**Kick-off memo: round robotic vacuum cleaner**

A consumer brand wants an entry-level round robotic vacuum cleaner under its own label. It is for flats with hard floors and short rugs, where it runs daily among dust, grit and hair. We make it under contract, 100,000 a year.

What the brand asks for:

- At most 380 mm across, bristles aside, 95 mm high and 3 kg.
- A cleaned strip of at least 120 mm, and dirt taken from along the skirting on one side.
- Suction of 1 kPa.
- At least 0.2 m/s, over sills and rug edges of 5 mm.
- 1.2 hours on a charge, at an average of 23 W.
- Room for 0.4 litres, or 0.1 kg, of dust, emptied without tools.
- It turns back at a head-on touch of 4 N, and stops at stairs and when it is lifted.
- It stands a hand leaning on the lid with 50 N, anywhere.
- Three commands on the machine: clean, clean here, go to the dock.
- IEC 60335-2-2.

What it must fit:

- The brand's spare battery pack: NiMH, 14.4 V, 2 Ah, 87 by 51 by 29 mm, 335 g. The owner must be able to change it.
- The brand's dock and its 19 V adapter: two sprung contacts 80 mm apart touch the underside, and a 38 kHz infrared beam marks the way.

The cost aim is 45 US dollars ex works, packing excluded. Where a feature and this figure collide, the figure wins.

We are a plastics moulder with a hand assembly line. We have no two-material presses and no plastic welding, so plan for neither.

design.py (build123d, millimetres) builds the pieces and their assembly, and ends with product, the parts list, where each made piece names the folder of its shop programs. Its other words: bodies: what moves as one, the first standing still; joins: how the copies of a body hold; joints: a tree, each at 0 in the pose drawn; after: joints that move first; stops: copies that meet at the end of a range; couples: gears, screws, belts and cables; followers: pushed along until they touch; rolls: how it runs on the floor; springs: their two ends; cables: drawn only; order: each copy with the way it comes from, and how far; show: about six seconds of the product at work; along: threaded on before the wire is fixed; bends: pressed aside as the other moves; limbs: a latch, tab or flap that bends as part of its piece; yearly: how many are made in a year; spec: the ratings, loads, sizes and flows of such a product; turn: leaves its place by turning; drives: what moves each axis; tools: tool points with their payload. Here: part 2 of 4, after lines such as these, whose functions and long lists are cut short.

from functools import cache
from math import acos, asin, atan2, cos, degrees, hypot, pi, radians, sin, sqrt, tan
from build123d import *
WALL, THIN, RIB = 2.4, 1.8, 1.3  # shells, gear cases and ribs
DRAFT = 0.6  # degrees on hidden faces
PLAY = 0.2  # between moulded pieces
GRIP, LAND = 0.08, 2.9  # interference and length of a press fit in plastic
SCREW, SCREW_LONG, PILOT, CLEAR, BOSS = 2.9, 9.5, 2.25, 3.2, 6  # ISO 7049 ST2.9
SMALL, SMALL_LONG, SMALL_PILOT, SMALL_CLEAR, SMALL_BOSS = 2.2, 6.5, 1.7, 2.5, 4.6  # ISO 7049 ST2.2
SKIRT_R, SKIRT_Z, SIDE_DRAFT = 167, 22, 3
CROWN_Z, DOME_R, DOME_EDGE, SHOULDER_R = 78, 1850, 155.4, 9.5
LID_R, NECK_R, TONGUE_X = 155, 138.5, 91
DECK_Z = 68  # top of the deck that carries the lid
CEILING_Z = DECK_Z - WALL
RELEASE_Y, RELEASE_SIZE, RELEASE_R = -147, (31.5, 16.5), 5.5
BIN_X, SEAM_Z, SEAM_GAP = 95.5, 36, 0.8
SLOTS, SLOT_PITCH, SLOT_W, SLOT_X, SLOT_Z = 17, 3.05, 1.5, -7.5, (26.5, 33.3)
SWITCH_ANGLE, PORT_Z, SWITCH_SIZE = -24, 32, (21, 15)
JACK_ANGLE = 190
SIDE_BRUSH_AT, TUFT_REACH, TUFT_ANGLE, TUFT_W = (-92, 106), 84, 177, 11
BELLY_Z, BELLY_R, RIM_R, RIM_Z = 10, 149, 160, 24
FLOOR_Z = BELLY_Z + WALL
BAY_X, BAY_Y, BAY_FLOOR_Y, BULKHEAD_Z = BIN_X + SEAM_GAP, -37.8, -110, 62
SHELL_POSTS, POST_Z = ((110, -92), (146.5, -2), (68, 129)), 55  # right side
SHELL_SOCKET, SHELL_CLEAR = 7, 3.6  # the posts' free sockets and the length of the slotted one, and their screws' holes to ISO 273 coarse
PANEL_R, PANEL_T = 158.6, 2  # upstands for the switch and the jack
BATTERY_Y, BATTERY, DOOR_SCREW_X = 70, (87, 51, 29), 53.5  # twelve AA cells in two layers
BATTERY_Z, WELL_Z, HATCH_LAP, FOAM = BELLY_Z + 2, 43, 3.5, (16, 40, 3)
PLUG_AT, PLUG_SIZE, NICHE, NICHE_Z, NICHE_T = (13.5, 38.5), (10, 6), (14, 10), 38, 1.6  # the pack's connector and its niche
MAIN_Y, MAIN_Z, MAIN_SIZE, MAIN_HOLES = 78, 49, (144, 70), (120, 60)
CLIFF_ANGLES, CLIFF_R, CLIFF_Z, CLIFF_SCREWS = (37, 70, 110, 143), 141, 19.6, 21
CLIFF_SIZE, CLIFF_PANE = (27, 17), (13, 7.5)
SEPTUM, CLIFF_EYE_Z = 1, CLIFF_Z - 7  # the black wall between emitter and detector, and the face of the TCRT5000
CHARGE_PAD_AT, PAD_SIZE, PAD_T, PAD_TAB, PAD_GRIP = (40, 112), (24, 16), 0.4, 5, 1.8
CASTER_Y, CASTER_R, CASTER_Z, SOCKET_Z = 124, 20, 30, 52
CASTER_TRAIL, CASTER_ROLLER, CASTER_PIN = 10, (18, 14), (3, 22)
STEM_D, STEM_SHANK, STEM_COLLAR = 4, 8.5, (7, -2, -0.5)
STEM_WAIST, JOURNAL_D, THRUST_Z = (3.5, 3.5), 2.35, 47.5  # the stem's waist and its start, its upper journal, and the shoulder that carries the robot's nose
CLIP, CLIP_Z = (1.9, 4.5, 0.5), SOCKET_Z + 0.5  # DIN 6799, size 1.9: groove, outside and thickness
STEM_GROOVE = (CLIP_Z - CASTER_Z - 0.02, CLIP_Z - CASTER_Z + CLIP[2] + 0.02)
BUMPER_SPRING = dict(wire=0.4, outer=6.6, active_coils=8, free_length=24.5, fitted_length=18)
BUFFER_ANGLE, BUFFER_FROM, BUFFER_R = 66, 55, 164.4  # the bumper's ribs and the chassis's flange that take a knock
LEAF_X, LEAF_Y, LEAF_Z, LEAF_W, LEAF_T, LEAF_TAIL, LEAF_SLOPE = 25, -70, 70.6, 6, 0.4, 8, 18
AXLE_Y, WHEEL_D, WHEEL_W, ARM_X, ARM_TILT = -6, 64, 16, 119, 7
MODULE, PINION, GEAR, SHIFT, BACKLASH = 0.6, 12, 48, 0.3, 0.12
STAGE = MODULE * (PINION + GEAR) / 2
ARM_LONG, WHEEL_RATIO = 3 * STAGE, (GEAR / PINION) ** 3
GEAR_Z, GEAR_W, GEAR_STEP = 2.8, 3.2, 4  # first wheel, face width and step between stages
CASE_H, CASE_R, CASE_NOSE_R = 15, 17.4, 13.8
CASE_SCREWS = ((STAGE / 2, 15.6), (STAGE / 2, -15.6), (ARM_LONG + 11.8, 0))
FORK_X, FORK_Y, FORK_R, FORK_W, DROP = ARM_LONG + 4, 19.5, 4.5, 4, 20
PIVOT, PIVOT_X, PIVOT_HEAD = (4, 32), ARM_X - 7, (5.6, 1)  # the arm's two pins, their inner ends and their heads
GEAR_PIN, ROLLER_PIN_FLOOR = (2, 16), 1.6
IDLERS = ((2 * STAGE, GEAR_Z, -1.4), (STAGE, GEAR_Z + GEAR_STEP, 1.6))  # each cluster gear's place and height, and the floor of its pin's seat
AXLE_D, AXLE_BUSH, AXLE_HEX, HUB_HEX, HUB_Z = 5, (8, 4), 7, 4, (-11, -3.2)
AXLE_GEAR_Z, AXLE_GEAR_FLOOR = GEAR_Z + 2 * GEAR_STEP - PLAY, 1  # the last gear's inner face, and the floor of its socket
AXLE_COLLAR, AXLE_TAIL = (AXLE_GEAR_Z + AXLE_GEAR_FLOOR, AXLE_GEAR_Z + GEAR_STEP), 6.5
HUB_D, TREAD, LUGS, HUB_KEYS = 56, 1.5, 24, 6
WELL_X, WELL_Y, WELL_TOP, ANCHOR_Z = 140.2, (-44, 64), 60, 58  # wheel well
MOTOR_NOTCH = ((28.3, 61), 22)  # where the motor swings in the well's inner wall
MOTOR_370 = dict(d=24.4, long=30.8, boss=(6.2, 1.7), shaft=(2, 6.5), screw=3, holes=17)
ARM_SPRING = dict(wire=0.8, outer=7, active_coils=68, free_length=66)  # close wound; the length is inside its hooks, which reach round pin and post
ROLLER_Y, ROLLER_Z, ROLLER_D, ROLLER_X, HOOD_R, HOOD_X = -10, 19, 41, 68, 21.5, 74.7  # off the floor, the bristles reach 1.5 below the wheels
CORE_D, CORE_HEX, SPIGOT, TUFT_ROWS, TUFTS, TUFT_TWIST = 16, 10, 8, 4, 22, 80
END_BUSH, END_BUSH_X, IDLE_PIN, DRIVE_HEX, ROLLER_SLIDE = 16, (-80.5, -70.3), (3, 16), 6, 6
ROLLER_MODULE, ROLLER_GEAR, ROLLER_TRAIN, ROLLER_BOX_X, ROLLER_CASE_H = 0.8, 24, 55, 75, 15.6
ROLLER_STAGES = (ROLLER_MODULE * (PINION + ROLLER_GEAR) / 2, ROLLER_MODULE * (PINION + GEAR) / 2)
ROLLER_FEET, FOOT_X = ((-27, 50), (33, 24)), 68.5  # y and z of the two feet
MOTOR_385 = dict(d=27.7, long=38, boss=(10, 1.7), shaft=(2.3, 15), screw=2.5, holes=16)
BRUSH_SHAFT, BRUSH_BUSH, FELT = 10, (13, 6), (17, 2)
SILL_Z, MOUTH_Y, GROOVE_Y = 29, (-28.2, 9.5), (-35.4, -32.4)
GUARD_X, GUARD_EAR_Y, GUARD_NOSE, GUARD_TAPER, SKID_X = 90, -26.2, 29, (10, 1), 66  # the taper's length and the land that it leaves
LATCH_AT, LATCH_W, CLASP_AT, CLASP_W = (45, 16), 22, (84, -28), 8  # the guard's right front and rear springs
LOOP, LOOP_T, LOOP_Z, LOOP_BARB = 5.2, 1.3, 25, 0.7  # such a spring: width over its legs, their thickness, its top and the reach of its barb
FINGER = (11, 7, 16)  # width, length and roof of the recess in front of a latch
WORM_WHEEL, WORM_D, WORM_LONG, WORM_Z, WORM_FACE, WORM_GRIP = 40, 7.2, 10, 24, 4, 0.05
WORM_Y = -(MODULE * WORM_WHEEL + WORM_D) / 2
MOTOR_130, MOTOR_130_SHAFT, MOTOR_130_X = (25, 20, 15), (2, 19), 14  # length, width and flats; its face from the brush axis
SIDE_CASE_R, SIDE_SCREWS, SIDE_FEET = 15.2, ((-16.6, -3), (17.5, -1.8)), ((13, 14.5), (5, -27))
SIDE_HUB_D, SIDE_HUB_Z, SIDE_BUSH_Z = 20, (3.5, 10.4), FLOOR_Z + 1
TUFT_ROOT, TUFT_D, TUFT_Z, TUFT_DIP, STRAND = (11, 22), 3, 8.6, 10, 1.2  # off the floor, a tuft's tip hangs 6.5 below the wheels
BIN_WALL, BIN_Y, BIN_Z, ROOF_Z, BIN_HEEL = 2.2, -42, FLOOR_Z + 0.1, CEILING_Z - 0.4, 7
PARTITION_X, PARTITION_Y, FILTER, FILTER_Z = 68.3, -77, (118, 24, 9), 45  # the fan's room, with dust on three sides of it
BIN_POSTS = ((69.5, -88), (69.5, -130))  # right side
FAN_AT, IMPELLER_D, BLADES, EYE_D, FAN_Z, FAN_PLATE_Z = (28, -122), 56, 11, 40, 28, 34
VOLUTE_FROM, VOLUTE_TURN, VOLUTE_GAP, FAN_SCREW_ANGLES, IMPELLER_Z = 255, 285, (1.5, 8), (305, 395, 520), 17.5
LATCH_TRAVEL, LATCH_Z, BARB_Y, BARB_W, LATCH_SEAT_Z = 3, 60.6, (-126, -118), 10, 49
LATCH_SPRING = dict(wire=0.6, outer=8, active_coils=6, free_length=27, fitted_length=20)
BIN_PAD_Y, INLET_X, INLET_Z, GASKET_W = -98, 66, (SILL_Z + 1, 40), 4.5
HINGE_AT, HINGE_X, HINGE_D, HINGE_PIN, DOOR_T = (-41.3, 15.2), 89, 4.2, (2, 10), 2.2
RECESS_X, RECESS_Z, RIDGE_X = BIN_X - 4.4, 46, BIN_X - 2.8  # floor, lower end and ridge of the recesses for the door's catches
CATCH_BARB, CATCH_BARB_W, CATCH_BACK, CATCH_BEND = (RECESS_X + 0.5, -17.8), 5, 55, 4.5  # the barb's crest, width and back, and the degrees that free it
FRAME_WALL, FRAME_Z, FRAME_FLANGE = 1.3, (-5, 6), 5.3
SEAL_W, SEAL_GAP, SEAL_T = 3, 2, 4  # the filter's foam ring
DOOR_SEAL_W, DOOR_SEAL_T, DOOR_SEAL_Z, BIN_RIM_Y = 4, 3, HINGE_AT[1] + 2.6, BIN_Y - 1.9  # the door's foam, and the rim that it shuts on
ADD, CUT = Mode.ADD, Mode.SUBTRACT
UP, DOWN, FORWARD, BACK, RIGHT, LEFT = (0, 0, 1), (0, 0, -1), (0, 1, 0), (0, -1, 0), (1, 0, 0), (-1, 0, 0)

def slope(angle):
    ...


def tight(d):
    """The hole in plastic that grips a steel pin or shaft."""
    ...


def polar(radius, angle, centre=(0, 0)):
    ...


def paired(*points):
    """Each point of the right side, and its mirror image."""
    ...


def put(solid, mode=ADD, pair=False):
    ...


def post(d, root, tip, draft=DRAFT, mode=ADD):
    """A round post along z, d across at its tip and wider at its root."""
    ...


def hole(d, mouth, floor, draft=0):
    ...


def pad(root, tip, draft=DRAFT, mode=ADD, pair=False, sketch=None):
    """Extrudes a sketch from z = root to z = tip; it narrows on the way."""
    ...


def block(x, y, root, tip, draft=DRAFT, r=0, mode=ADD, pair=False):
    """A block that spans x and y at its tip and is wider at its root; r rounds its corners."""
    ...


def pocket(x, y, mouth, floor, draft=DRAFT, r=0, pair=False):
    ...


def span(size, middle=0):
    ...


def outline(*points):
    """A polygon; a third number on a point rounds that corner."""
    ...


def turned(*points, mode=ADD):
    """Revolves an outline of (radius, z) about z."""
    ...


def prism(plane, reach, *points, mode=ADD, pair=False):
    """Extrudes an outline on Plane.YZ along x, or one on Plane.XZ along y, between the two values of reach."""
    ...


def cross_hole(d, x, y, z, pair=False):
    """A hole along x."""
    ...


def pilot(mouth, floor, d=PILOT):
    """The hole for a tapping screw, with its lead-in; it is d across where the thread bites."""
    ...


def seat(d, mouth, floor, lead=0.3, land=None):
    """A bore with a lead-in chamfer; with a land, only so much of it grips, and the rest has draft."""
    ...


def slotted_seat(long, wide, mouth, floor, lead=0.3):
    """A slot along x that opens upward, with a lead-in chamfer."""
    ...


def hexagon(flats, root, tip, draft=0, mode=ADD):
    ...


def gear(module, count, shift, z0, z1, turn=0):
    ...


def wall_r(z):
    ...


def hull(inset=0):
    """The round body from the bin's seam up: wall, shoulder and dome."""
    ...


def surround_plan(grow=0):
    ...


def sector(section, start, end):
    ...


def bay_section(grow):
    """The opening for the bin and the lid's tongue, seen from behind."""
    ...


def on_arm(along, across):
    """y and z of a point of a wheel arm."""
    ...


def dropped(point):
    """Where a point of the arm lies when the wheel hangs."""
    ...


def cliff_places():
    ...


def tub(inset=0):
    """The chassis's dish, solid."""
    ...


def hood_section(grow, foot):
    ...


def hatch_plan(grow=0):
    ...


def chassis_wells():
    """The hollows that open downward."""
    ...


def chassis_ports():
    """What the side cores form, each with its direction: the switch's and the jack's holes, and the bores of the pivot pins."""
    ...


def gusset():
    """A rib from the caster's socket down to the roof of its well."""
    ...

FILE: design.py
def make_chassis():
    root, half = BELLY_Z + 1, END_BUSH / 2 + PLAY
    pivot, hook = on_arm(FORK_X, -FORK_Y), on_arm(FORK_X, FORK_Y)
    with BuildPart() as inside:
        # Bin bay and wheel wells
        block((BAY_X + 0.1, BAY_X + 0.1 + THIN), (-124, 22), root, BULKHEAD_Z, pair=True)
        block(span(2 * BAY_X + 1), (BAY_Y + 0.3, BAY_Y + 0.3 + THIN), root, BULKHEAD_Z)
        block((WELL_X, WELL_X + THIN), (WELL_Y[0] - THIN, WELL_Y[1] + THIN), root, WELL_TOP, pair=True)
        block((BAY_X + 1, WELL_X + 1), (WELL_Y[0] - THIN, WELL_Y[0]), root, ANCHOR_Z - 4, pair=True)
        block((BAY_X + 1, WELL_X + 1), (WELL_Y[1], WELL_Y[1] + THIN), root, ANCHOR_Z - 12, pair=True)
        block((BAY_X + 0.1, BAY_X + 0.1 + THIN), (21, WELL_Y[1] + THIN), root, ANCHOR_Z - 12, pair=True)
        pocket((BAY_X - 1, BAY_X + 3), MOTOR_NOTCH[0], ANCHOR_Z, MOTOR_NOTCH[1], pair=True)
        pocket((WELL_X - 1, WELL_X + 3), (dropped(hook)[0] - PIVOT[0] / 2, hook[0] + PIVOT[0] / 2 + 0.5), WELL_TOP, dropped(hook)[1] - 2.5, pair=True)
        with Locations(*paired((spring_x(), WELL_Y[0] - 1.6))):
            post(3.4, root, CEILING_Z - PLAY, 0.5)
        for x in ((ARM_X - 3.8, ARM_X - 0.4), (ARM_X + CASE_H + THIN + 0.4, WELL_X - 2.3)):  # cheeks of the pivots
            block(x, span(11, pivot[0]), root, pivot[1] + 4, pair=True)
        for y in span(9, pivot[0]):  # webs from the outer cheeks to the wall
            block((WELL_X - 3, WELL_X + 1), span(RIB, y), root, pivot[1] + 3, pair=True)
        # Brush channel
        prism(Plane.YZ, (-HOOD_X - 3, HOOD_X + 1), *hood_section(WALL, root))
        prism(Plane.XZ, (BAY_Y + 2.5, 20), (HOOD_X, root), (HOOD_X - 0.4, 50), (HOOD_X + 2, 50), (HOOD_X + 2, root), mode=CUT)
        prism(Plane.XZ, (BAY_Y + 2.5, 20), (-HOOD_X - 2.6, root), (-HOOD_X - 2.1, 50), (-HOOD_X - 4, 50), (-HOOD_X - 4, root), mode=CUT)
        block((END_BUSH_X[0] - ROLLER_SLIDE - 2.5, -HOOD_X), span(2 * half + 4, ROLLER_Y), root, ROLLER_Z + half + 2)
        # Battery box, caster well and screw posts
        block(span(BATTERY[0] + 5), span(BATTERY[1] + 5, BATTERY_Y), root, WELL_Z + 2, r=4)
        block(span(NICHE[0] + 4, PLUG_AT[0]), (PLUG_AT[1] - NICHE[1] / 2 - 2, BATTERY_Y), root, NICHE_Z + NICHE_T, r=3)
        pad(root, BATTERY_Z + WALL, 0, sketch=hatch_plan(2))
        with Locations(*paired((DOOR_SCREW_X, BATTERY_Y))):
            post(14.4, root, BATTERY_Z + 2 * WALL)
            post(BOSS, root, BATTERY_Z + 12)
        with Locations((0, CASTER_Y)):
            post(2 * CASTER_R + 6, root, CASTER_Z + WALL)
            post(STEM_D + 3.6, CASTER_Z, SOCKET_Z)
            with PolarLocations(0, 4, 45):
                put(gusset())
        with Locations(*paired(*SHELL_POSTS)):
            post(BOSS + 3.8, root, POST_Z)
        with Locations(*main_holes()):
            post(BOSS, root, MAIN_Z)
        with Locations(*paired((24, BATTERY_Y + 23), (24, BATTERY_Y - 15))):
            post(3, WELL_Z + 1, MAIN_Z)
        with Locations((FOOT_X, ROLLER_FEET[0][0])):
            post(BOSS, ROLLER_Z + HOOD_R + 1, ROLLER_FEET[0][1])
        with Locations((FOOT_X, ROLLER_FEET[1][0])):
            post(BOSS, root, ROLLER_FEET[1][1])
        (wide, long, roof), (x, y) = FINGER, LATCH_AT
        block(span(wide + 2 * THIN, x), (y + LOOP + 0.4, y + LOOP + long + THIN), root, roof + THIN, pair=True)
        with Locations(SIDE_BRUSH_AT), Locations(*SIDE_FEET):
            post(BOSS, root, WORM_Z - WALL)
        with Locations(*cliff_places()):
            block(span(CLIFF_PANE[0] + 5.4), span(CLIFF_PANE[1] + 5.4), root, CLIFF_Z, r=2)
            with Locations(*paired((CLIFF_SCREWS / 2, 0))):
                post(SMALL_BOSS, root, CLIFF_Z)
        for angle, wide in ((SWITCH_ANGLE, 27), (JACK_ANGLE, 18)):
            with Locations(Rot(0, 0, angle)):
                block((PANEL_R - PANEL_T, PANEL_R - 0.1), span(wide), root, PORT_Z + 10, 0.5)
        # All of it stands on the dish
        turned((BELLY_R - 0.5, BELLY_Z + 0.9), (RIM_R - 1, RIM_Z - 4.5), (RIM_R + 5, RIM_Z - 4.5), (RIM_R + 5, BELLY_Z + 0.9), mode=CUT)
    with BuildPart() as chassis:
        add(tub())
        add(tub(WALL), mode=CUT)
        put(sector(Plane.XZ * outline((RIM_R - 1, SKIRT_Z), (SKIRT_R - WALL - 0.4, SKIRT_Z), (SKIRT_R - WALL - 0.4, RIM_Z), (RIM_R - 1, RIM_Z)), -58, -4), pair=True)
        put(sector(Plane.XZ * outline((RIM_R - 1, SKIRT_Z), (BUFFER_R, SKIRT_Z), (BUFFER_R, RIM_Z), (RIM_R - 1, RIM_Z)), BUFFER_FROM, 180 - BUFFER_FROM))
        pocket(span(2 * BAY_X - 0.5), (-180, BAY_FLOOR_Y), RIM_Z + 1, BELLY_Z - 1)
        with Locations((0, BAY_FLOOR_Y - 80)):
            hole(230, FLOOR_Z, BELLY_Z)
        add(inside.part)
        add(chassis_wells(), mode=CUT)
        nose, low = GUARD_NOSE + 0.3, BELLY_Z - GUARD_TAPER[1] - 0.3  # skids that lead a sill under the guard's nose
        prism(Plane.YZ, span(3, SKID_X), (nose, BELLY_Z), (nose + 0.1, low), (nose + GUARD_TAPER[0], BELLY_Z), pair=True)
        # Openings in the floor
        for (x, y), wide, way in ((LATCH_AT, LATCH_W, 1), (CLASP_AT, CLASP_W, -1)):
            pocket(span(wide + 0.6, x), span(LOOP + 2 * PLAY, y + way * LOOP / 2), FLOOR_Z, BELLY_Z, 0, pair=True)
        pocket((BAY_X + 3.5, WELL_X - 1), (WELL_Y[0] + 1.5, pivot[0] - 8), FLOOR_Z, BELLY_Z, 0, 3, True)
        pocket((HOOD_X, ROLLER_BOX_X + 19.5), (ROLLER_Y - 15, ROLLER_Y + 26), FLOOR_Z, BELLY_Z, 0)
        with Locations(SIDE_BRUSH_AT):
            hole(SIDE_HUB_D - 1, FLOOR_Z, BELLY_Z)
        with Locations(*cliff_places()):
            pocket(span(CLIFF_PANE[0] + 2.4), span(CLIFF_PANE[1] + 2.4), CLIFF_Z, FLOOR_Z - 1, r=0.6)
            pocket((SEPTUM / 2, (CLIFF_PANE[0] + PLAY) / 2), span(CLIFF_PANE[1] + PLAY), FLOOR_Z, BELLY_Z, 0, 1.1, True)
            block(span(SEPTUM), span(CLIFF_PANE[1] + 3), FLOOR_Z - 1, CLIFF_EYE_Z - 0.1, 0)
            with Locations(*paired((CLIFF_SCREWS / 2, 0))):
                pilot(CLIFF_Z, CLIFF_Z - 7, SMALL_PILOT)
        with Locations(*paired(CHARGE_PAD_AT)), Locations(*paired((PAD_SIZE[0] / 2 - 0.4, 0))):
            pocket(span(1.2), span(PAD_TAB + 0.4), FLOOR_Z, BELLY_Z, 0)
        with Locations((0, BATTERY_Y)), GridLocations(9, 1, 5, 1):
            pocket(span(3), span(32), WELL_Z + 2, WELL_Z, 0, 1.4)
        with Locations(PLUG_AT):
            pocket(*(span(size + PLAY) for size in PLUG_SIZE), NICHE_Z + NICHE_T, NICHE_Z, 0)
        # Sockets for the top shell's bosses: the right middle one locates it, the left one's slot keeps it from turning, and the other four only bear
        rear, middle, front = SHELL_POSTS
        locating, slotted = paired(middle)
        with Locations(locating):
            seat(BOSS + PLAY, POST_Z, POST_Z - 1)
        with Locations(slotted):
            slotted_seat(SHELL_SOCKET, BOSS + PLAY, POST_Z, POST_Z - 1)
        with Locations(*paired(rear, front)):
            seat(SHELL_SOCKET, POST_Z, POST_Z - 1)
        # Holes for screws
        with Locations(*paired(*SHELL_POSTS)):
            hole(SHELL_CLEAR, POST_Z, POST_Z - 4)
        with Locations(*main_holes()):
            pilot(MAIN_Z, MAIN_Z - 9)
        with Locations(*paired((DOOR_SCREW_X, BATTERY_Y))):
            pilot(BATTERY_Z + WALL, BATTERY_Z + 11)
        for y, z in ROLLER_FEET:
            with Locations((FOOT_X, y)):
                pilot(z, z - 8)
        with Locations(SIDE_BRUSH_AT), Locations(*SIDE_FEET):
            pilot(WORM_Z - WALL, WORM_Z - WALL - 8.5)
        add([room for room, angle in chassis_ports()], mode=CUT)
    return chassis.part


def main_holes():
    return paired(*((MAIN_HOLES[0] / 2, y) for y in span(MAIN_HOLES[1], MAIN_Y)))


def spring_x():
    return ARM_X + (CASE_H + THIN) / 2


def make_battery_door():
    with BuildPart() as door:
        pad(BELLY_Z, BATTERY_Z, 0, sketch=hatch_plan())
        with Locations(*paired((DOOR_SCREW_X, BATTERY_Y))):
            post(9.6, BATTERY_Z, BATTERY_Z + WALL, 0)
            hole(BOSS + PLAY, BELLY_Z, BATTERY_Z + 0.6)
            hole(CLEAR, BELLY_Z, BATTERY_Z + WALL)
        with Locations((0, BATTERY_Y)), GridLocations(1, 5, 1, 3):
            pocket(span(26), span(2), BELLY_Z, BATTERY_Z, 0, 0.9)
    return door.part


def make_battery_foam():
    """Drawn as it is cut; the pack squeezes it by a third."""
    with BuildPart() as foam:
        block(span(FOAM[0]), span(FOAM[1]), 0, FOAM[2], 0, 2)
    return foam.part


def cliff_hollow():
    """The room of the sensor between its two windows."""
    (wide, deep), top = CLIFF_PANE, CLIFF_Z - BELLY_Z
    with BuildPart() as room:
        block(span(wide - 0.4), span(deep - 0.4), top, WALL + 0.1)
        block(span(wide - 2.4), span(deep - 2.4), top, 1.2, 0)
    return room.part


def make_cliff_window():
    """A clear half cup under one eye of a cliff sensor, open toward the septum; z = 0 is the robot's belly."""
    (wide, deep), ledge, top, near = CLIFF_PANE, FLOOR_Z - 1 - BELLY_Z, CLIFF_Z - BELLY_Z, (SEPTUM + PLAY) / 2
    with BuildPart() as window:
        block((near + 0.1, wide / 2), span(deep), ledge, 0, 0, 1)
        block(span(wide + 2), span(deep + 2), top, ledge, r=0.6)
        add(cliff_hollow(), mode=CUT)
        pocket((-wide, near), span(2 * deep), ledge, top)
    return window.part


def make_caster_cup():
    """Built on the swivel's axis; the roller trails toward -y."""
    (d, wide), low, top = CASTER_ROLLER, 5.5, CASTER_Z - 2.5
    bowl = lambda inset: ((0, low + inset), (CASTER_R - 0.4 - inset, low + inset, 8 - inset), (CASTER_R - inset, top), (0, top))
    with BuildPart() as outside:
        turned(*bowl(0))
    with BuildPart() as cup:
        add(outside.part)
        turned(*bowl(THIN), mode=CUT)
        block(span(wide + 4.4), (-CASTER_R - 4, d / 2 + 2.6 - CASTER_TRAIL), low + 1, d + 2.8, r=3.8)
        block(span(2 * CASTER_R), span(5.4, -CASTER_TRAIL), low + 1, d / 2 + 3)
        add(outside.part, mode=Mode.INTERSECT)
        post(STEM_D + 4, low + 1, CASTER_Z + STEM_COLLAR[1])
        seat(STEM_D - GRIP, CASTER_Z + STEM_COLLAR[1], d + 2.8)
        add([caster_pocket(), caster_bore()], mode=CUT)
    return cup.part


def caster_pocket():
    d, wide = CASTER_ROLLER
    with BuildPart() as room:
        block(span(wide + 0.6), (-CASTER_R - 3, d / 2 + 0.8 - CASTER_TRAIL), 0, d + 1, r=2)
        post(STEM_D + 0.6, 0, d + 1)
    return room.part


def caster_bore():
    d, long = CASTER_PIN
    with BuildPart() as bore, Locations(Pos(0, -CASTER_TRAIL, CASTER_ROLLER[0] / 2) * Rot(0, 90, 0)):
        turned((0, -long / 2), (tight(d) / 2, -long / 2), (tight(d) / 2, long / 2), (d / 2 + 0.2, long / 2 + 0.6), (d / 2 + 0.3, CASTER_R + 1), (0, CASTER_R + 1))
    return bore.part


def make_caster_roller():
    (d, wide), bore = CASTER_ROLLER, (CASTER_PIN[0] + PLAY) / 2
    with BuildPart() as roller:
        with BuildSketch(Plane.XZ):
            with BuildLine():
                Polyline((bore, 0), (bore, wide / 2), (bore + 1.6, wide / 2), (bore + 1.8, 1), (d / 2 - 2.4, 1), (d / 2 - 2.2, wide / 2 - 0.5), (d / 2 - 1, wide / 2 - 0.5))
                TangentArc((d / 2, 0), (d / 2 - 1, wide / 2 - 0.5), tangent=(0, 1))
                mirror(about=Plane.XZ)
            make_face()
        revolve()
    return roller.part


def stem_section(groove=True):
    (collar, under, over), r, journal, shoulder = STEM_COLLAR, STEM_D / 2, JOURNAL_D / 2, THRUST_Z - CASTER_Z
    (low, high), (waist, start) = STEM_GROOVE, STEM_WAIST
    ring = [(journal, low), (CLIP[0] / 2, low), (CLIP[0] / 2, high), (journal, high)] if groove else []
    return [(0, -STEM_SHANK), (r - 0.4, -STEM_SHANK), (r, 0.5 - STEM_SHANK), (r, under), (collar / 2, under, 0.3), (collar / 2, over, 0.3), (r, over),
            (r, start), (waist / 2, start + 0.5), (waist / 2, shoulder), (journal, shoulder), *ring, (journal, high + 1), (journal - 0.3, high + 1.4), (0, high + 1.4)]


def make_caster_stem():
    """Knurled into the cup; z = 0 is the roof of the caster's well."""
    with BuildPart() as stem:
        turned(*stem_section())
    return stem.part


# ================================================================ Wheel module: all of it
# x runs along the arm from the axle to the motor, z along the axle from the wheel's side of the case.
def arm_plan(inset=0):
    big, small, lean = CASE_R - inset, CASE_NOSE_R - inset, degrees(asin((CASE_R - CASE_NOSE_R) / STAGE))
    knee, nose = polar(big, 90 - lean, (2 * STAGE, 0)), polar(small, 90 - lean, (ARM_LONG, 0))
    with BuildSketch(mode=Mode.PRIVATE) as plan:
        with BuildLine():
            low = lambda p: (p[0], -p[1])
            Line((0, -big), (2 * STAGE, -big))
            RadiusArc((2 * STAGE, -big), low(knee), -big)
            Line(low(knee), low(nose))
            ThreePointArc(low(nose), (ARM_LONG + small, 0), nose)
            Line(nose, knee)
            RadiusArc(knee, (2 * STAGE, big), -big)
            Line((2 * STAGE, big), (0, big))
            ThreePointArc((0, big), (-big, 0), (0, -big))
        make_face()
    return plan.sketch


def fork_plan():
    with BuildSketch(mode=Mode.PRIVATE) as plan, Locations((FORK_X, 0)):
        SlotCenterToCenter(2 * FORK_Y, 2 * FORK_R, 90)
    return plan.sketch


def motor_seat(motor, z0, z1):
    hole(motor["boss"][0] + 0.1, z0, z1)
    with Locations(*((0, y) for y in span(motor["holes"]))):
        hole(motor["screw"] + PLAY, z0, z1)


def make_wheel_case():
    outer, long = AXLE_BUSH
    with BuildPart() as case:
        pad(0, CASE_H, sketch=arm_plan())
        pad(0, FORK_W, sketch=fork_plan())
        pad(CASE_H, THIN, mode=CUT, sketch=arm_plan(THIN - 0.1))
        post(outer + 3.6, 0, 1 - long, 0)
        post(outer + 3.6, 1, THIN + 0.4, 0)
        seat(outer - GRIP, 1 - long, 1, land=LAND)
        hole(AXLE_D + 0.6, 0, THIN + 0.4)
        with Locations((-outer, 0)):  # thrust post for the axle's gear
            post(3, 1, GEAR_Z + 2 * GEAR_STEP - 0.4)
        for x, z, floor in IDLERS:
            with Locations((x, 0)):
                post(5, 1, z - PLAY)
                if floor < 0:
                    post(5, 0, floor - 1.2, 0)
                seat(tight(GEAR_PIN[0]), z - PLAY, floor)
        with Locations(*CASE_SCREWS):
            post(SMALL_BOSS - 0.3, 0, CASE_H)
            pilot(CASE_H, CASE_H - 7, SMALL_PILOT)
        with Locations((ARM_LONG, 0)):
            motor_seat(MOTOR_370, 0, THIN)
        with Locations((FORK_X, FORK_Y), (FORK_X, -FORK_Y)):
            hole(tight(PIVOT[0]), 0, FORK_W)
            seat(tight(PIVOT[0]), 0, 1)
            seat(tight(PIVOT[0]), FORK_W, 1)
    return case.part


def make_wheel_cover():
    (outer, long), top = AXLE_BUSH, CASE_H + THIN
    with BuildPart() as cover:
        pad(CASE_H, top, 0, sketch=arm_plan())
        pad(CASE_H, top, 0, sketch=fork_plan())
        post(outer + 3.6, CASE_H - PLAY, CASE_H + long + 1)
        seat(outer - GRIP, CASE_H - PLAY, CASE_H - PLAY + long)
        for x, z, floor in IDLERS:
            with Locations((x, 0)):
                post(5, top, z + GEAR_STEP + GEAR_W + 0.6)
                if floor > 0:
                    post(5, top, floor + GEAR_PIN[1] + 1.4)
                seat(GEAR_PIN[0] + 0.05, z + GEAR_STEP + GEAR_W + 0.6, floor + GEAR_PIN[1] + PLAY)
        with Locations(*CASE_SCREWS):
            post(SMALL_BOSS + 0.6, CASE_H, top, 0)
            hole(SMALL_CLEAR, CASE_H, top)
        with Locations((FORK_X, FORK_Y), (FORK_X, -FORK_Y)):
            post(2 * FORK_R - 0.4, CASE_H, top - FORK_W, 0)
            seat(tight(PIVOT[0]), top, top - FORK_W)
    return cover.part


def webbed(module, count, wide, hub):
    """Cores a gear wheel from both faces, down to a web."""
    rim = module * (count / 2 - 4.6)
    for mouth, floor in ((0, (wide - 1.6) / 2), (wide, (wide + 1.6) / 2)):
        turned((hub, mouth), (hub + 0.3, floor), (rim - 0.3, floor), (rim, mouth), mode=CUT)


def motor_pinion(module, shaft):
    with BuildPart() as pinion:
        gear(module, PINION, SHIFT, 0, GEAR_W + 1, 180 / PINION)
        seat(tight(shaft), 0, GEAR_W + 1)
    return pinion.part


def make_wheel_pinion():
    return motor_pinion(MODULE, MOTOR_370["shaft"][0])


def cluster(module, long):
    with BuildPart() as gears:
        gear(module, GEAR, -SHIFT, 0, GEAR_W)
        webbed(module, GEAR, GEAR_W, module * (PINION / 2 + 1.6))
        gear(module, PINION, SHIFT, GEAR_W, GEAR_W + long, 180 / PINION)
        seat(GEAR_PIN[0] + 0.15, 0, GEAR_W + long, 0.2)
    return gears.part


def make_cluster_gear():
    return cluster(MODULE, GEAR_STEP + 0.4)


def make_axle_gear():
    """The axle's collar stands on the floor of its socket, so that the gear and the case's thrust post keep the axle in."""
    with BuildPart() as wheel:
        gear(MODULE, GEAR, -SHIFT, 0, GEAR_W + 0.4)
        hole(MODULE * (GEAR - 9.2), GEAR_W + 0.4, THIN)
        post(AXLE_HEX + 5, THIN, GEAR_STEP, 0)
        hexagon(AXLE_HEX - GRIP, AXLE_GEAR_FLOOR, GEAR_STEP, mode=CUT)
        hexagon(AXLE_HEX - GRIP + 0.6, GEAR_STEP, GEAR_STEP - 0.3, 45, CUT)  # lead-in
        seat(AXLE_D - GRIP, AXLE_GEAR_FLOOR, 0)  # centres it on the shank
    return wheel.part


def make_axle():
    r, top = (AXLE_D - 0.02) / 2, AXLE_COLLAR[1] + AXLE_BUSH[1]
    with BuildPart() as axle:
        turned((0, HUB_Z[1]), (r, HUB_Z[1]), (r, top - 0.4), (r - 0.4, top), (0, top))
        hexagon(AXLE_HEX, *AXLE_COLLAR)
        hexagon(HUB_HEX, *HUB_Z)
        post(3, HUB_Z[0], HUB_Z[0] - AXLE_TAIL, 0)  # M3
    return axle.part


def bush(bore, outer, long):
    with BuildPart() as ring:
        post(outer, 0, long, 0)
        hole(bore, 0, long)
    return ring.part


def make_axle_bush():
    return bush(AXLE_D + 0.04, *AXLE_BUSH)


def make_wheel_hub():
    middle, r = -1 - WHEEL_W / 2, HUB_D / 2
    with BuildPart() as hub:
        for tip in span(WHEEL_W, middle):
            post(HUB_D - 0.1, middle, tip)
            hole(HUB_D - 4, tip, middle + (1 if tip > middle else -1), DRAFT)
            with PolarLocations(0, HUB_KEYS):
                block((r - 1, r + 0.9), span(2.4), middle, tip)
                block((4, r - 1), span(RIB), middle, middle + (tip - middle) * (0.6 if tip > middle else 0.43))
        post(9.4, middle, HUB_Z[1])
        post(9.4, middle, HUB_Z[0] - 1.5)
        hexagon(HUB_HEX + 0.18, HUB_Z[1], HUB_Z[0], DRAFT, CUT)
        hole(CLEAR, HUB_Z[0], HUB_Z[0] - 1.5)
    return hub.part


def make_tyre():
    """Two staggered rows of lugs; it is stretched over the hub and keyed to it."""
    r = WHEEL_D / 2
    with BuildPart() as tyre:
        for row, tip in enumerate(span(WHEEL_W)):
            post(WHEEL_D - 0.17, 0, tip)
            with PolarLocations(0, LUGS, row * 180 / LUGS):
                pocket((r - TREAD, r + 1), span(2.8), tip, 0)
            hole(HUB_D - 1.4, tip, 0, DRAFT)
            with PolarLocations(0, HUB_KEYS):
                pocket((HUB_D / 2 - 1, HUB_D / 2 + 0.9), span(2.4), tip, 0)
    return tyre.part


def arm_pin_section():
    (d, long), (head, high) = PIVOT, PIVOT_HEAD
    return [(0, 0), (d / 2 - 0.4, 0), (d / 2, 0.4), (d / 2, long - high), (head / 2, long - high), (head / 2, long - 0.3), (head / 2 - 0.3, long), (0, long)]


def make_arm_pin():
    """Pivot pin and stop pin. Each is driven in from outside, so that its knurl enters the cover's ear last."""
    with BuildPart() as pin:
        turned(*arm_pin_section())
    return pin.part


def coil(spring, long=None):
    """The room of a coil spring at its fitted length; turns and hooks are left out"""
    return bush(spring["outer"] - 2 * spring["wire"], spring["outer"], long or spring["fitted_length"])


def arm_spring_ends():
    """y and z where the spring hooks over the arm's upper pin, and over its post."""
    y, z = on_arm(FORK_X, FORK_Y)
    return (y - PIVOT[0] / 2, z), (WELL_Y[0] + 0.2, z)


def make_arm_spring():
    front, rear = arm_spring_ends()
    return coil(ARM_SPRING, round(front[0] - rear[0], 1))


def make_bumper_spring():
    return coil(BUMPER_SPRING)


def make_latch_spring():
    return coil(LATCH_SPRING)


# ================================================================ Roller: all of it
# The drive is built with x forward, y up and z along the roller, from the inner face of its case.
def roller_stations():
    return (0, 0), polar(ROLLER_STAGES[0], ROLLER_TRAIN), polar(sum(ROLLER_STAGES), ROLLER_TRAIN)


def roller_chambers():
    """Each gear's place, and the diameter of the room round it."""
    return zip(roller_stations(), (ROLLER_MODULE * (ROLLER_GEAR + 3), ROLLER_MODULE * (GEAR + 3), MOTOR_385["holes"] + 6.4))


def roller_case_screws():
    return [polar(23.2, ROLLER_TRAIN + turn, roller_stations()[1]) for turn in (34, -34, 147)]


def make_roller_case():
    (outer, long), (rear, front) = BRUSH_BUSH, ((y - ROLLER_Y, z - ROLLER_Z) for y, z in ROLLER_FEET)
    back, sole, high = BAY_Y + 3 - ROLLER_Y, FLOOR_Z + 0.1 - ROLLER_Z, HOOD_R + WALL
    with BuildPart() as case:
        pad(0, THIN, 0, sketch=outline((back, sole), (front[0] + 5, sole), (front[0] + 5, front[1] + 4), (high, high), (rear[0] + 9, rear[1] + 4), (back, rear[1] + 4, 2)))
        for at, d in roller_chambers():
            with Locations(at):
                post(d + 2 * THIN - 0.4, 0, ROLLER_CASE_H, 0.9)
        for at, d in roller_chambers():
            with Locations(at):
                hole(d - 0.15, ROLLER_CASE_H, THIN, 0.9)
        post(outer + 3.4, 1, long + 1, 1.2)
        seat(outer - GRIP, long + 1, 1, land=LAND - 0.5)
        hole(BRUSH_SHAFT + 0.6, 0, 1)
        with Locations(roller_stations()[1]):
            post(5, 1, long + 1, 1.2)
            seat(tight(GEAR_PIN[0]), long + 1, ROLLER_PIN_FLOOR)
        with Locations(Pos(*roller_stations()[2]) * Rot(0, 0, ROLLER_TRAIN)):
            motor_seat(MOTOR_385, 0, THIN)
        with Locations(*roller_case_screws()):
            post(SMALL_BOSS - 0.2, 0, ROLLER_CASE_H, 0.9)
            pilot(ROLLER_CASE_H, ROLLER_CASE_H - 7, SMALL_PILOT)
        for u, v in (rear, front):  # slotted feet
            block(span(8.4, u), (v + 0.06, v + WALL - 0.06), 0, FOOT_X - ROLLER_BOX_X - 3.5, 0.5)
            pocket(span(CLEAR, u), span(8, v), FOOT_X - ROLLER_BOX_X - 4, FOOT_X - ROLLER_BOX_X + CLEAR / 2)
    return case.part


def make_roller_cover():
    top = ROLLER_CASE_H + THIN
    with BuildPart() as cover:
        for at, d in roller_chambers():
            with Locations(at):
                post(d + 2 * THIN - 0.4, ROLLER_CASE_H, top, 0)
        with Locations(*roller_case_screws()):
            post(SMALL_BOSS + 0.6, ROLLER_CASE_H, top, 0)
            hole(SMALL_CLEAR, ROLLER_CASE_H, top)
        with Locations(roller_stations()[1]):
            post(5, ROLLER_PIN_FLOOR + GEAR_PIN[1] + 1.4, ROLLER_CASE_H - PLAY, 0)
            seat(GEAR_PIN[0] + 0.05, ROLLER_CASE_H - PLAY, ROLLER_PIN_FLOOR + GEAR_PIN[1] + PLAY)
        with Locations(polar(-7.2, ROLLER_TRAIN)):  # thrust post for the output gear
            post(2.4, top, BRUSH_BUSH[1] + 5.8)
    return cover.part


def make_roller_pinion():
    return motor_pinion(ROLLER_MODULE, MOTOR_385["shaft"][0])


def make_roller_cluster():
    return cluster(ROLLER_MODULE, 4.8)


def make_roller_gear():
    face = BRUSH_BUSH[1] + 1.2
    with BuildPart() as wheel:
        gear(ROLLER_MODULE, ROLLER_GEAR, -SHIFT, face, face + 4.4)
        post(BRUSH_SHAFT - 0.1, face, 0, 0)
        hole(11.6, face + 4.4, face + THIN)
        hexagon(DRIVE_HEX + 0.3, 0, face - 0.5, DRAFT, CUT)
    return wheel.part


def make_brush_bush():
    return bush(BRUSH_SHAFT + 0.05, *BRUSH_BUSH)


def make_roller_brush():
    """Nylon tufts in four chevron rows, on a tube with a hexagonal bore; each tuft is one solid"""
    pitch = (2 * ROLLER_X - 8) / (TUFTS - 1)
    with BuildPart() as brush:
        post(CORE_D, -ROLLER_X, ROLLER_X, 0)
        along = [(k - (TUFTS - 1) / 2) * pitch for k in range(TUFTS)]
        with Locations(*(Pos(0, 0, z) * Rot(0, 0, 360 * row / TUFT_ROWS + TUFT_TWIST * abs(z) / ROLLER_X) * Rot(0, 90, 0) for z in along for row in range(TUFT_ROWS))):
            hexagon(2.2, CORE_D / 2 - 1, ROLLER_D / 2 - 0.25, -6)
        hexagon(CORE_HEX, -ROLLER_X, ROLLER_X, mode=CUT)
        with Locations(Rot(0, 0, -ROLLER_TRAIN)):  # the lowest tufts, which the floor bends, are drawn ending on it
            pocket(span(ROLLER_D), (-ROLLER_D, -ROLLER_Z), -ROLLER_X, ROLLER_X, 0)
    return brush.part


def make_drive_cap():
    """z = 0 is the end of the brush's tube."""
    neck = HOOD_X - PLAY - ROLLER_X
    with BuildPart() as cap:
        post(CORE_D, 0, 2, 0)
        hexagon(CORE_HEX + GRIP, 0, -SPIGOT)
        post(BRUSH_SHAFT, 2, neck)
        hexagon(DRIVE_HEX, neck, neck + ROLLER_SLIDE, DRAFT)
        hole(6.4, -SPIGOT, neck - 2.5, DRAFT)
        hole(2.8, neck + ROLLER_SLIDE, neck - 0.5, DRAFT)
    return cap.part


def make_idle_cap():
    with BuildPart() as cap:
        post(CORE_D, 0, 2, 0)
        hexagon(CORE_HEX + GRIP, 0, -SPIGOT)
        seat(tight(IDLE_PIN[0]), 2, 1.6 - SPIGOT)
        turned((2.6, -SPIGOT), (2.7, 0), (3.7, 0), (3.8, -SPIGOT), mode=CUT)
    return cap.part


def make_end_bush():
    long = END_BUSH_X[1] - END_BUSH_X[0]
    with BuildPart() as bearing:
        block(span(END_BUSH - 0.2), span(END_BUSH - 0.2), 0, long, r=2)
        pocket(span(END_BUSH - 3.6), span(END_BUSH - 3.6), long, 1.6, r=0.6)
        post(IDLE_PIN[0] + 3.6, 1, long)
        seat(IDLE_PIN[0] + PLAY, long, 1.6)
    return bearing.part


def loop_places():
    """The guard's springs, each with its width and whether it latches; +y points from its root to its barb."""
    return [(Pos(*at), LATCH_W, True) for at in paired(LATCH_AT)] + [(Pos(*at) * Rot(0, 0, 180), CLASP_W, False) for at in paired(CLASP_AT)]

def guard_loop(wide, latch):
    """A U spring that hooks over the chassis's floor. A latch has two square barbs, and is pressed back by a finger between them; a clasp pulls out."""
    low, hook, edge, lean = BELLY_Z - WALL, FLOOR_Z + 0.1, LOOP + PLAY, 0.4
    tip, back = edge + LOOP_BARB, 0 if latch else 1
    with BuildPart() as loop:
        prism(Plane.YZ, span(wide + 1), (0, low), (0, BELLY_Z), (lean, LOOP_Z, 2), (LOOP - lean, LOOP_Z, 2), (LOOP, hook - 0.3), (LOOP - 0.1, low),
              (LOOP - LOOP_T, low), (LOOP - lean - LOOP_T, LOOP_Z - LOOP_T, 0.7), (lean + LOOP_T, LOOP_Z - LOOP_T, 0.7), (LOOP_T, low))
        barbs = (FINGER[0] / 2 + THIN + 0.6 if latch else 0, wide)
        prism(Plane.YZ, barbs, (LOOP - 0.5, hook - 0.3 * back), (LOOP, hook - 0.3 * back), (tip, hook + 0.6 * back), (tip, hook + 1), (LOOP - 0.5, hook + 4), pair=True)
        block(span(wide - 0.4), (-1, tip + 1), low, LOOP_Z, mode=Mode.INTERSECT)
    return loop.part


def make_brush_guard():
    low, (rear, front), back, (taper, land) = BELLY_Z - WALL, MOUTH_Y, BAY_Y - 0.2, GUARD_TAPER
    with BuildPart() as ramp:
        prism(Plane.YZ, span(2 * HOOD_X), (back, low), (rear, low), (rear - 3.6, 15), (back + 2.4, 23), (back + 1.8, SILL_Z), (back + 0.2, SILL_Z))
        block(span(2 * HOOD_X - 0.8), (back - 1, 0), low, SILL_Z, mode=Mode.INTERSECT)
    with BuildPart() as guard:
        pad(low, BELLY_Z, 0, sketch=outline((-GUARD_X, back, 3), (GUARD_X, back, 3), (GUARD_X, GUARD_EAR_Y, 1), (HOOD_X - 0.2, GUARD_EAR_Y), (HOOD_X - 0.2, GUARD_NOSE, 4),
                                           (-GUARD_X, GUARD_NOSE, 8)))
        pocket(span(2 * ROLLER_X + 4), (rear, front), low, BELLY_Z, 0)
        add(ramp.part)
        add(scraper_groove(), mode=CUT)
        # Pad and stop for the end bush
        block((END_BUSH_X[0] - 1, END_BUSH_X[1] - 0.5), span(10, ROLLER_Y), BELLY_Z, ROLLER_Z - END_BUSH / 2 - 0.1, 0)
        block((END_BUSH_X[0] - 2.4, END_BUSH_X[0] - 0.4), span(10, ROLLER_Y), BELLY_Z, ROLLER_Z + 3)
        for place, wide, latch in loop_places():
            with Locations(place):
                pocket(span(wide + 2), (LOOP_T, GUARD_NOSE if latch else LOOP + 1.2), low, BELLY_Z, 0)
                put(guard_loop(wide, latch))
        prism(Plane.YZ, span(2 * GUARD_X), (GUARD_NOSE - taper, low), (GUARD_NOSE, BELLY_Z - land), (GUARD_NOSE, low), mode=CUT)  # the nose rides up on sills
    return guard.part


def scraper_groove():
    (rear, front), low = GROOVE_Y, BELLY_Z - WALL
    with BuildPart() as groove:
        prism(Plane.YZ, span(2 * HOOD_X), (rear, low), (front, low), (front - 0.05, low + 5), (rear + 1.2, low + 10), (rear + 0.1, low + 10))
        block(span(2 * ROLLER_X + 4), (rear - 1, front + 1), low, SILL_Z, mode=Mode.INTERSECT)
    return groove.part


def scraper_section():
    (rear, front), low = GROOVE_Y, BELLY_Z - WALL
    return (rear - 0.1, low + 4.6), (rear - 0.1, low - 1.2), (rear + 8.4, 0), (rear + 9.4, 0.4), (front + 0.1, low - 1.2), (front + 0.1, low + 4.6)


def make_scraper():
    with BuildPart() as lip:
        prism(Plane.YZ, span(2 * ROLLER_X + 3), *scraper_section())
    return lip.part


# ================================================================ Side brush
# Its drive is built about the brush's axis, at its height above the floor
def side_half(way):
    """The chambers of one half of the worm gear's case; way is -1 below the worm's axis and 1 above it."""
    (long, wide, flats), face = MOTOR_130, MOTOR_130_X
    wheel, worm, motor = (WORM_Z + way * deep for deep in (WORM_FACE / 2 + 0.8, WORM_D / 2 + 1.2, flats / 2 + 0.02))
    post(2 * SIDE_CASE_R - 0.1, WORM_Z, wheel + way * THIN)
    block((-WORM_LONG / 2 - 2.4, face), span(WORM_D + 6, WORM_Y), WORM_Z, worm + way * THIN, r=2)
    block((face - THIN, face + long + THIN), span(wide + 3.8, WORM_Y), WORM_Z, motor + way * THIN, r=2)
    hole(2 * (SIDE_CASE_R - THIN), WORM_Z, wheel, DRAFT)
    pocket((-WORM_LONG / 2 - 0.6, face - THIN), span(WORM_D + 2.4, WORM_Y), WORM_Z, worm)
    pocket((face, face + long), span(wide + 0.1, WORM_Y), WORM_Z, motor)
    cross_hole(6.1, (face - THIN - 1, face + 1), WORM_Y, WORM_Z)
    side_notch()


def side_notch(mode=CUT):
    """The opening for the motor's end cap."""
    rear = MOTOR_130_X + MOTOR_130[0]
    put(Solid.make_cylinder(5.05, 4, Plane((rear - 1, WORM_Y, WORM_Z), UP, RIGHT)), mode)


def make_side_case():
    outer, long = BRUSH_BUSH
    with BuildPart() as case:
        with Locations(*SIDE_SCREWS):
            post(SMALL_BOSS, WORM_Z, WORM_Z - 7)
        for x, y in SIDE_FEET:
            with BuildSketch(), Locations((x * 0.85, y * 0.85)):
                SlotCenterToCenter(0.3 * hypot(x, y), BOSS + 2, degrees(atan2(y, x)))
            pad(WORM_Z, WORM_Z - WALL, 0)
        side_half(-1)
        post(outer + 3.4, WORM_Z - 4, SIDE_BUSH_Z - 1)
        seat(outer - GRIP, WORM_Z - WORM_FACE / 2 - 0.8, SIDE_BUSH_Z, land=LAND)
        hole(BRUSH_SHAFT + 0.6, SIDE_BUSH_Z - 1, SIDE_BUSH_Z)
        with Locations(*SIDE_SCREWS):
            pilot(WORM_Z, WORM_Z - 5.8, SMALL_PILOT)
        with Locations(*SIDE_FEET):
            hole(CLEAR, WORM_Z, WORM_Z - WALL)
    return case.part


def make_side_cover():
    ceiling = WORM_Z + WORM_FACE / 2 + 0.8
    with BuildPart() as cover:
        with Locations(*SIDE_SCREWS):
            post(SMALL_BOSS + 2.4, WORM_Z, WORM_Z + THIN, 0)
        side_half(1)
        post(9, ceiling + 1, ceiling - 0.6, 0)
        post(5.8, ceiling, WORM_Z - 0.5, 0)  # upper journal of the worm wheel
        hole(2.8, ceiling + THIN, WORM_Z + 1)
        with Locations(*SIDE_SCREWS):
            hole(SMALL_CLEAR, WORM_Z, WORM_Z + THIN)
            hole(SMALL_BOSS, WORM_Z + 12, WORM_Z + THIN, DRAFT)
    return cover.part


def worm_groove():
    """Width at the root and at the tip of the worm's groove, and the radii there."""
    root, tip = WORM_D / 2 - 1.25 * MODULE, WORM_D / 2 + MODULE
    wide = lambda r: pi * MODULE / 2 + BACKLASH + 2 * (r - WORM_D / 2) * slope(20)
    return (wide(root), root), (wide(tip + 0.2), tip + 0.2)


def make_worm():
    """One right-handed start, along z from 0."""
    lead, ((narrow, root), (wide, tip)) = pi * MODULE, worm_groove()
    section = Plane.XZ * outline((root, -narrow / 2), (tip, -wide / 2), (tip, wide / 2), (root, narrow / 2))
    turn = Solid.sweep(section.face(), Wire([Edge.make_helix(lead, lead, WORM_D / 2)]), is_frenet=True)
    with BuildPart() as worm:
        post(WORM_D + 2 * MODULE, 0, WORM_LONG, 0)
        for k in range(-4, 4):
            put(turn.translate((0, 0, WORM_LONG / 2 + k * lead)), CUT)
        for mouth in (0, WORM_LONG):
            seat(MOTOR_130_SHAFT[0] - WORM_GRIP, mouth, WORM_LONG / 2, 0.2)
    return worm.part


def make_worm_wheel():
    (low, high), shoulder, socket = span(WORM_FACE, WORM_Z), SIDE_BUSH_Z + BRUSH_BUSH[1] + 0.1, SIDE_HUB_Z[1]
    with BuildPart() as wheel:
        gear(MODULE, WORM_WHEEL, 0, low, high)
        turned((5.2, high), (5.4, high - 1.6), (9.2, high - 1.6), (9.4, high), mode=CUT)
        post(11.6, low, shoulder, 0)
        post(BRUSH_SHAFT - 0.24, shoulder, socket, 0.52)
        hexagon(DRIVE_HEX, socket, socket - 3.5, DRAFT)
        hole(5.9, high, socket + 2.4, DRAFT)
        pilot(socket - 3.5, socket + 2.4, SMALL_PILOT)
    return wheel.part


def tuft_places():
    return [Rot(0, 0, 120 * k - 90) for k in range(3)]


def tuft_root():
    """Its z runs outward and down along a tuft, from the brush's axis."""
    return Pos(0, 0, TUFT_Z) * Rot(-90 - TUFT_DIP, 0, 0)


def make_tuft():
    """A bundle of nylon bristles along y, drawn as the floor bends it and fans it out."""
    (start, end), bend = TUFT_ROOT, 40
    y, z = polar(end + 0.5, -TUFT_DIP, (0, TUFT_Z))
    fall = z - STRAND / 2 - (bend + STRAND / 2) * (1 - cos(radians(TUFT_DIP)))
    fan = degrees(atan2(TUFT_W / 5 - 0.45, TUFT_REACH - y))
    with BuildPart() as tuft:
        with Locations((0, y, z)):
            strip(STRAND, 2 * TUFT_W, (0, 0), -TUFT_DIP, fall / sin(radians(TUFT_DIP)), (TUFT_DIP, bend), TUFT_REACH)
        with BuildSketch():
            for k in range(-2, 3):
                with Locations(Pos(k * 0.45, y - 1) * Rot(0, 0, -k * fan)):
                    Rectangle(TUFT_W / 5 - 0.15, TUFT_REACH - y + 1 - abs(k) * 0.4, align=(Align.CENTER, Align.MIN))
        pad(-1, TUFT_Z, 0, Mode.INTERSECT)
        with Locations(tuft_root()):
            post(TUFT_D, start, end + 1, 0)
    return tuft.part


def hub_waist():
    """The height at which the tufts leave the hub, and at which it is widest."""
    return TUFT_Z - SIDE_HUB_D / 2 * slope(TUFT_DIP)


def make_side_hub():
    """Moulded over the roots of three tufts"""
    low, top = SIDE_HUB_Z
    with BuildPart() as hub:
        turned((0, low), (SIDE_HUB_D / 2 - 1, low, 1.5), (SIDE_HUB_D / 2, hub_waist()), (SIDE_HUB_D / 2 - 0.3, top - 1), (8, top - 1), (8, top), (0, top))
        with Locations(*(place * tuft_root() for place in tuft_places())):
            post(TUFT_D + 2, 7, TUFT_ROOT[1])
            hole(TUFT_D, TUFT_ROOT[1], TUFT_ROOT[0])
        hexagon(DRIVE_HEX + 0.05, top, top - 3.5, DRAFT, CUT)
        hole(SMALL_CLEAR, low, top)
        hole(SMALL_BOSS + 0.4, low, low + 1.9)
    return hub.part


def make_felt_washer():
    return bush(BRUSH_SHAFT, *FELT)


# ================================================================ Bin
def bin_room(inset, tip, front):
    """The bin's sides and front, drafted away from the seam."""
    with BuildSketch(mode=Mode.PRIVATE) as plan:
        add(outline((BIN_X - inset, front), (inset - BIN_X, front), (inset - BIN_X, -180), (BIN_X - inset, -180)))
    with BuildPart() as room:
        pad(SEAM_Z, tip, sketch=plan.sketch)
    return room.part


@cache
def bin_bowl(inset=0):
    """The bin below its seam, solid; with an inset, the room in it, open to the front."""
    r, z = wall_r(SEAM_Z) - inset, BIN_Z + inset
    with BuildPart() as bowl:
        turned((0, z), (r - (SEAM_Z - z) * slope(1), z, BIN_HEEL - inset), (r, SEAM_Z), (0, SEAM_Z))
        add(bin_room(inset, 0, BIN_Y + 1 if inset else BIN_RIM_Y), mode=Mode.INTERSECT)
    return bowl.part


@cache
def bin_hood(inset=0):
    """The bin above its seam, solid, with the latch surround; with an inset, the room in it."""
    with BuildPart() as roof:
        post(2 * SKIRT_R, SEAM_Z, ROOF_Z - inset, 0)
        pad(ROOF_Z - BIN_WALL, CROWN_Z, 1, sketch=surround_plan(0.2 - inset))
        if not inset:
            turned((LID_R + 5.6, ROOF_Z), (LID_R + 5.6, DECK_Z - 0.3), (SKIRT_R, DECK_Z - 0.3), (SKIRT_R, ROOF_Z))
            prism(Plane.XZ, (-180, 0), *bay_section(0), mode=Mode.INTERSECT)
    with BuildPart() as hood:
        add(hull(inset))
        add(roof.part, mode=Mode.INTERSECT)
        add(bin_room(inset, CROWN_Z, BIN_Y + 1 if inset else BIN_RIM_Y), mode=Mode.INTERSECT)
    return hood.part


def bin_lap(inset):
    """The filled plan within one edge of the ring where the halves overlap at the seam."""
    with BuildSketch(mode=Mode.PRIVATE) as plan:
        Circle(wall_r(SEAM_Z) - inset)
        add(outline((BIN_X - inset, BIN_RIM_Y - 2), (inset - BIN_X, BIN_RIM_Y - 2), (inset - BIN_X, -180), (BIN_X - inset, -180)), mode=Mode.INTERSECT)
    return plan.sketch


def on_volute(angle, grow=0):
    least, most = VOLUTE_GAP
    return polar(IMPELLER_D / 2 + grow + least + (most - least) * (angle - VOLUTE_FROM) / VOLUTE_TURN, angle, FAN_AT)


def fan_screws():
    return [on_volute(angle, 3) for angle in FAN_SCREW_ANGLES]


def volute_plan(grow=0):
    """The fan's spiral and its outlet to the slots"""
    left, right = SLOT_X - SLOTS * SLOT_PITCH / 2 - 1 - grow, SLOT_X + SLOTS * SLOT_PITCH / 2 + 1 + grow
    spiral = [on_volute(VOLUTE_FROM + VOLUTE_TURN * k / 6 + (grow * 3.5 if k == 0 else 0), grow) for k in range(7)]
    with BuildSketch(mode=Mode.PRIVATE) as plan:
        with BuildLine():
            for k in (0, 2, 4):
                ThreePointArc(*spiral[k:k + 3])
            Polyline(spiral[6], (left, -158), (left, -172), (right, -172), spiral[0])
        make_face()
    return plan.sketch


def filter_size(grow):
    """Width and height at a distance from the filter's frame."""
    return [size + 2 * (FRAME_WALL + grow) for size in FILTER[:2]]


def bin_ports():
    """What the side cores of the bin's base form, each with its direction: the exhaust slots and the hinge's bores."""
    with BuildPart() as slots, Locations(Pos(SLOT_X, 0, sum(SLOT_Z) / 2) * Rot(90, 0, 0)), GridLocations(SLOT_PITCH, 1, SLOTS, 1):
        block(span(SLOT_W - 0.1), span(SLOT_Z[1] - SLOT_Z[0] - 0.1), SKIRT_R + 1, LID_R + 4.5, 0.8, 0.5)
    with BuildPart() as bore, Locations(Pos(0, *HINGE_AT) * Rot(0, 90, 0)):
        post(tight(HINGE_PIN[0]), BIN_X + 1, HINGE_X + 0.1, 0)
    return (slots.part, 270), (bore.part, 0), (bore.part.mirror(Plane.YZ), 180)


@cache
def bin_base_wells():
    with BuildPart() as wells, Locations(*paired(*BIN_POSTS)):
        post(BOSS + PLAY, BIN_Z - 1, SEAM_Z - 2)
    return wells.part


def partition(root):
    """The walls of the fan's room, from a half's floor or roof to the seam"""
    block(span(2 * PARTITION_X), (PARTITION_Y - THIN, PARTITION_Y), root, SEAM_Z)
    block((PARTITION_X - THIN, PARTITION_X), (-SKIRT_R, PARTITION_Y), root, SEAM_Z, pair=True)


def make_bin_base():
    root, (wide, high) = BIN_Z + 1, filter_size(SEAL_GAP)
    with BuildPart() as inside:  # partition, volute, posts and the door's sill
        pad(root, FAN_PLATE_Z, sketch=volute_plan(THIN + 0.1))
        pad(root, FAN_PLATE_Z, -DRAFT, CUT, sketch=volute_plan())
        partition(root)
        pocket(span(wide), span(6, PARTITION_Y), SEAM_Z, FILTER_Z - high / 2, 0.5)
        block(span(2 * BIN_X), (BIN_RIM_Y - THIN, BIN_RIM_Y - 0.1), root, DOOR_SEAL_Z + DOOR_SEAL_W)
        with Locations(*paired(*BIN_POSTS)):
            post(BOSS + 3.6, root, SEAM_Z)
        with Locations(*fan_screws()):
            post(SMALL_BOSS, root, FAN_PLATE_Z)
            pilot(FAN_PLATE_Z, FAN_PLATE_Z - 6, SMALL_PILOT)
        add(bin_bowl(1), mode=Mode.INTERSECT)
    with BuildPart() as base:
        add(bin_bowl())
        add(bin_bowl(BIN_WALL), mode=CUT)
        add(inside.part)
        pad(SEAM_Z, SEAM_Z - 1.5, 0, CUT, sketch=bin_lap(1.1) - bin_lap(BIN_WALL + 0.5))  # rebate for the top's lip
        add(bin_base_wells(), mode=CUT)
        with Locations(*paired(*BIN_POSTS)):
            hole(CLEAR, SEAM_Z, SEAM_Z - 3)
        y, z = HINGE_AT  # cheeks of the door's hinge
        prism(Plane.YZ, (HINGE_X + 0.3, BIN_X - 0.4), (y - 3.6, BIN_Z), (y + 2.4, BIN_Z, 2), (y + 2.4, z + 2.4, 2), (y - 3.5, z + 2.4), pair=True)
        add([room for room, angle in bin_ports()], mode=CUT)
    return base.part


def release_plan(grow=0):
    with BuildSketch(mode=Mode.PRIVATE) as plan, Locations((0, RELEASE_Y)):
        RectangleRounded(RELEASE_SIZE[0] + 2 * grow, RELEASE_SIZE[1] + 2 * grow, RELEASE_R + grow)
    return plan.sketch


def catch_recesses():
    """The door's catches lie outside the dust chamber, with room for a fingertip behind them"""
    with BuildPart() as recesses:
        block((RECESS_X, BIN_X + 1), (PARTITION_Y + 2, BIN_Y + 2), DECK_Z, RECESS_Z, pair=True)
    return recesses.part


def make_bin_top():
    root, (wide, high), (x, z) = ROOF_Z - 1, filter_size(SEAL_GAP), CATCH_BARB
    with BuildPart() as alcove:  # behind the recess of a catch
        block((RECESS_X - BIN_WALL, BIN_X - 1), (PARTITION_Y - 1, BIN_Y + 1), root, RECESS_Z - BIN_WALL)
        add(bin_room(0, CROWN_Z, BIN_RIM_Y), mode=Mode.INTERSECT)
    with BuildPart() as inside:  # partition, bosses and the button's guide
        partition(root)
        pocket(span(wide), span(6, PARTITION_Y), SEAM_Z, FILTER_Z + high / 2, 0.5)
        with Locations(*paired(*BIN_POSTS)):
            post(BOSS, root, SEAM_Z)
            pilot(SEAM_Z, SEAM_Z + 9)
        pad(CROWN_Z, LATCH_Z + 2, sketch=release_plan(2))
        add(bin_hood(1), mode=Mode.INTERSECT)
    with BuildPart() as top:
        add(bin_hood())
        add(bin_hood(BIN_WALL), mode=CUT)
        add(inside.part)
        pad(SEAM_Z, SEAM_Z - 1.4, 0, sketch=bin_lap(1.2) - bin_lap(BIN_WALL))  # lip
        pad(LATCH_Z, CROWN_Z, -DRAFT, CUT, sketch=release_plan(0.25))
        put(alcove.part, pair=True)
        add(catch_recesses(), mode=CUT)
        back = lambda u: (u, BIN_Y + z + (u - x) / slope(CATCH_BACK))  # ridge for the catch, with a lead-in of 30 degrees
        crest, foot = back(RIDGE_X)[1] + 0.6, RECESS_X - 0.7
        pad(RECESS_Z - 0.5, ROOF_Z, pair=True, sketch=outline(back(foot), back(RIDGE_X), (RIDGE_X, crest), (foot, crest + (RIDGE_X - foot) / slope(30))))
        # Openings for the latch's barb and the contact pads
        pocket(span(BARB_W + 1), (BARB_Y[0] - 0.5, BARB_Y[1] + 0.5), ROOF_Z, ROOF_Z - BIN_WALL, 0)
        with Locations(*paired((LEAF_X, BIN_PAD_Y))):
            pocket(span(PAD_SIZE[0] + 0.4), span(PAD_SIZE[1] + 0.4), ROOF_Z, ROOF_Z - BIN_WALL + PAD_GRIP, 0)
            with Locations(*paired((PAD_SIZE[0] / 2 - 0.4, 0))):
                pocket(span(1.2), span(PAD_TAB + 0.4), ROOF_Z, ROOF_Z - BIN_WALL, 0)
    return top.part
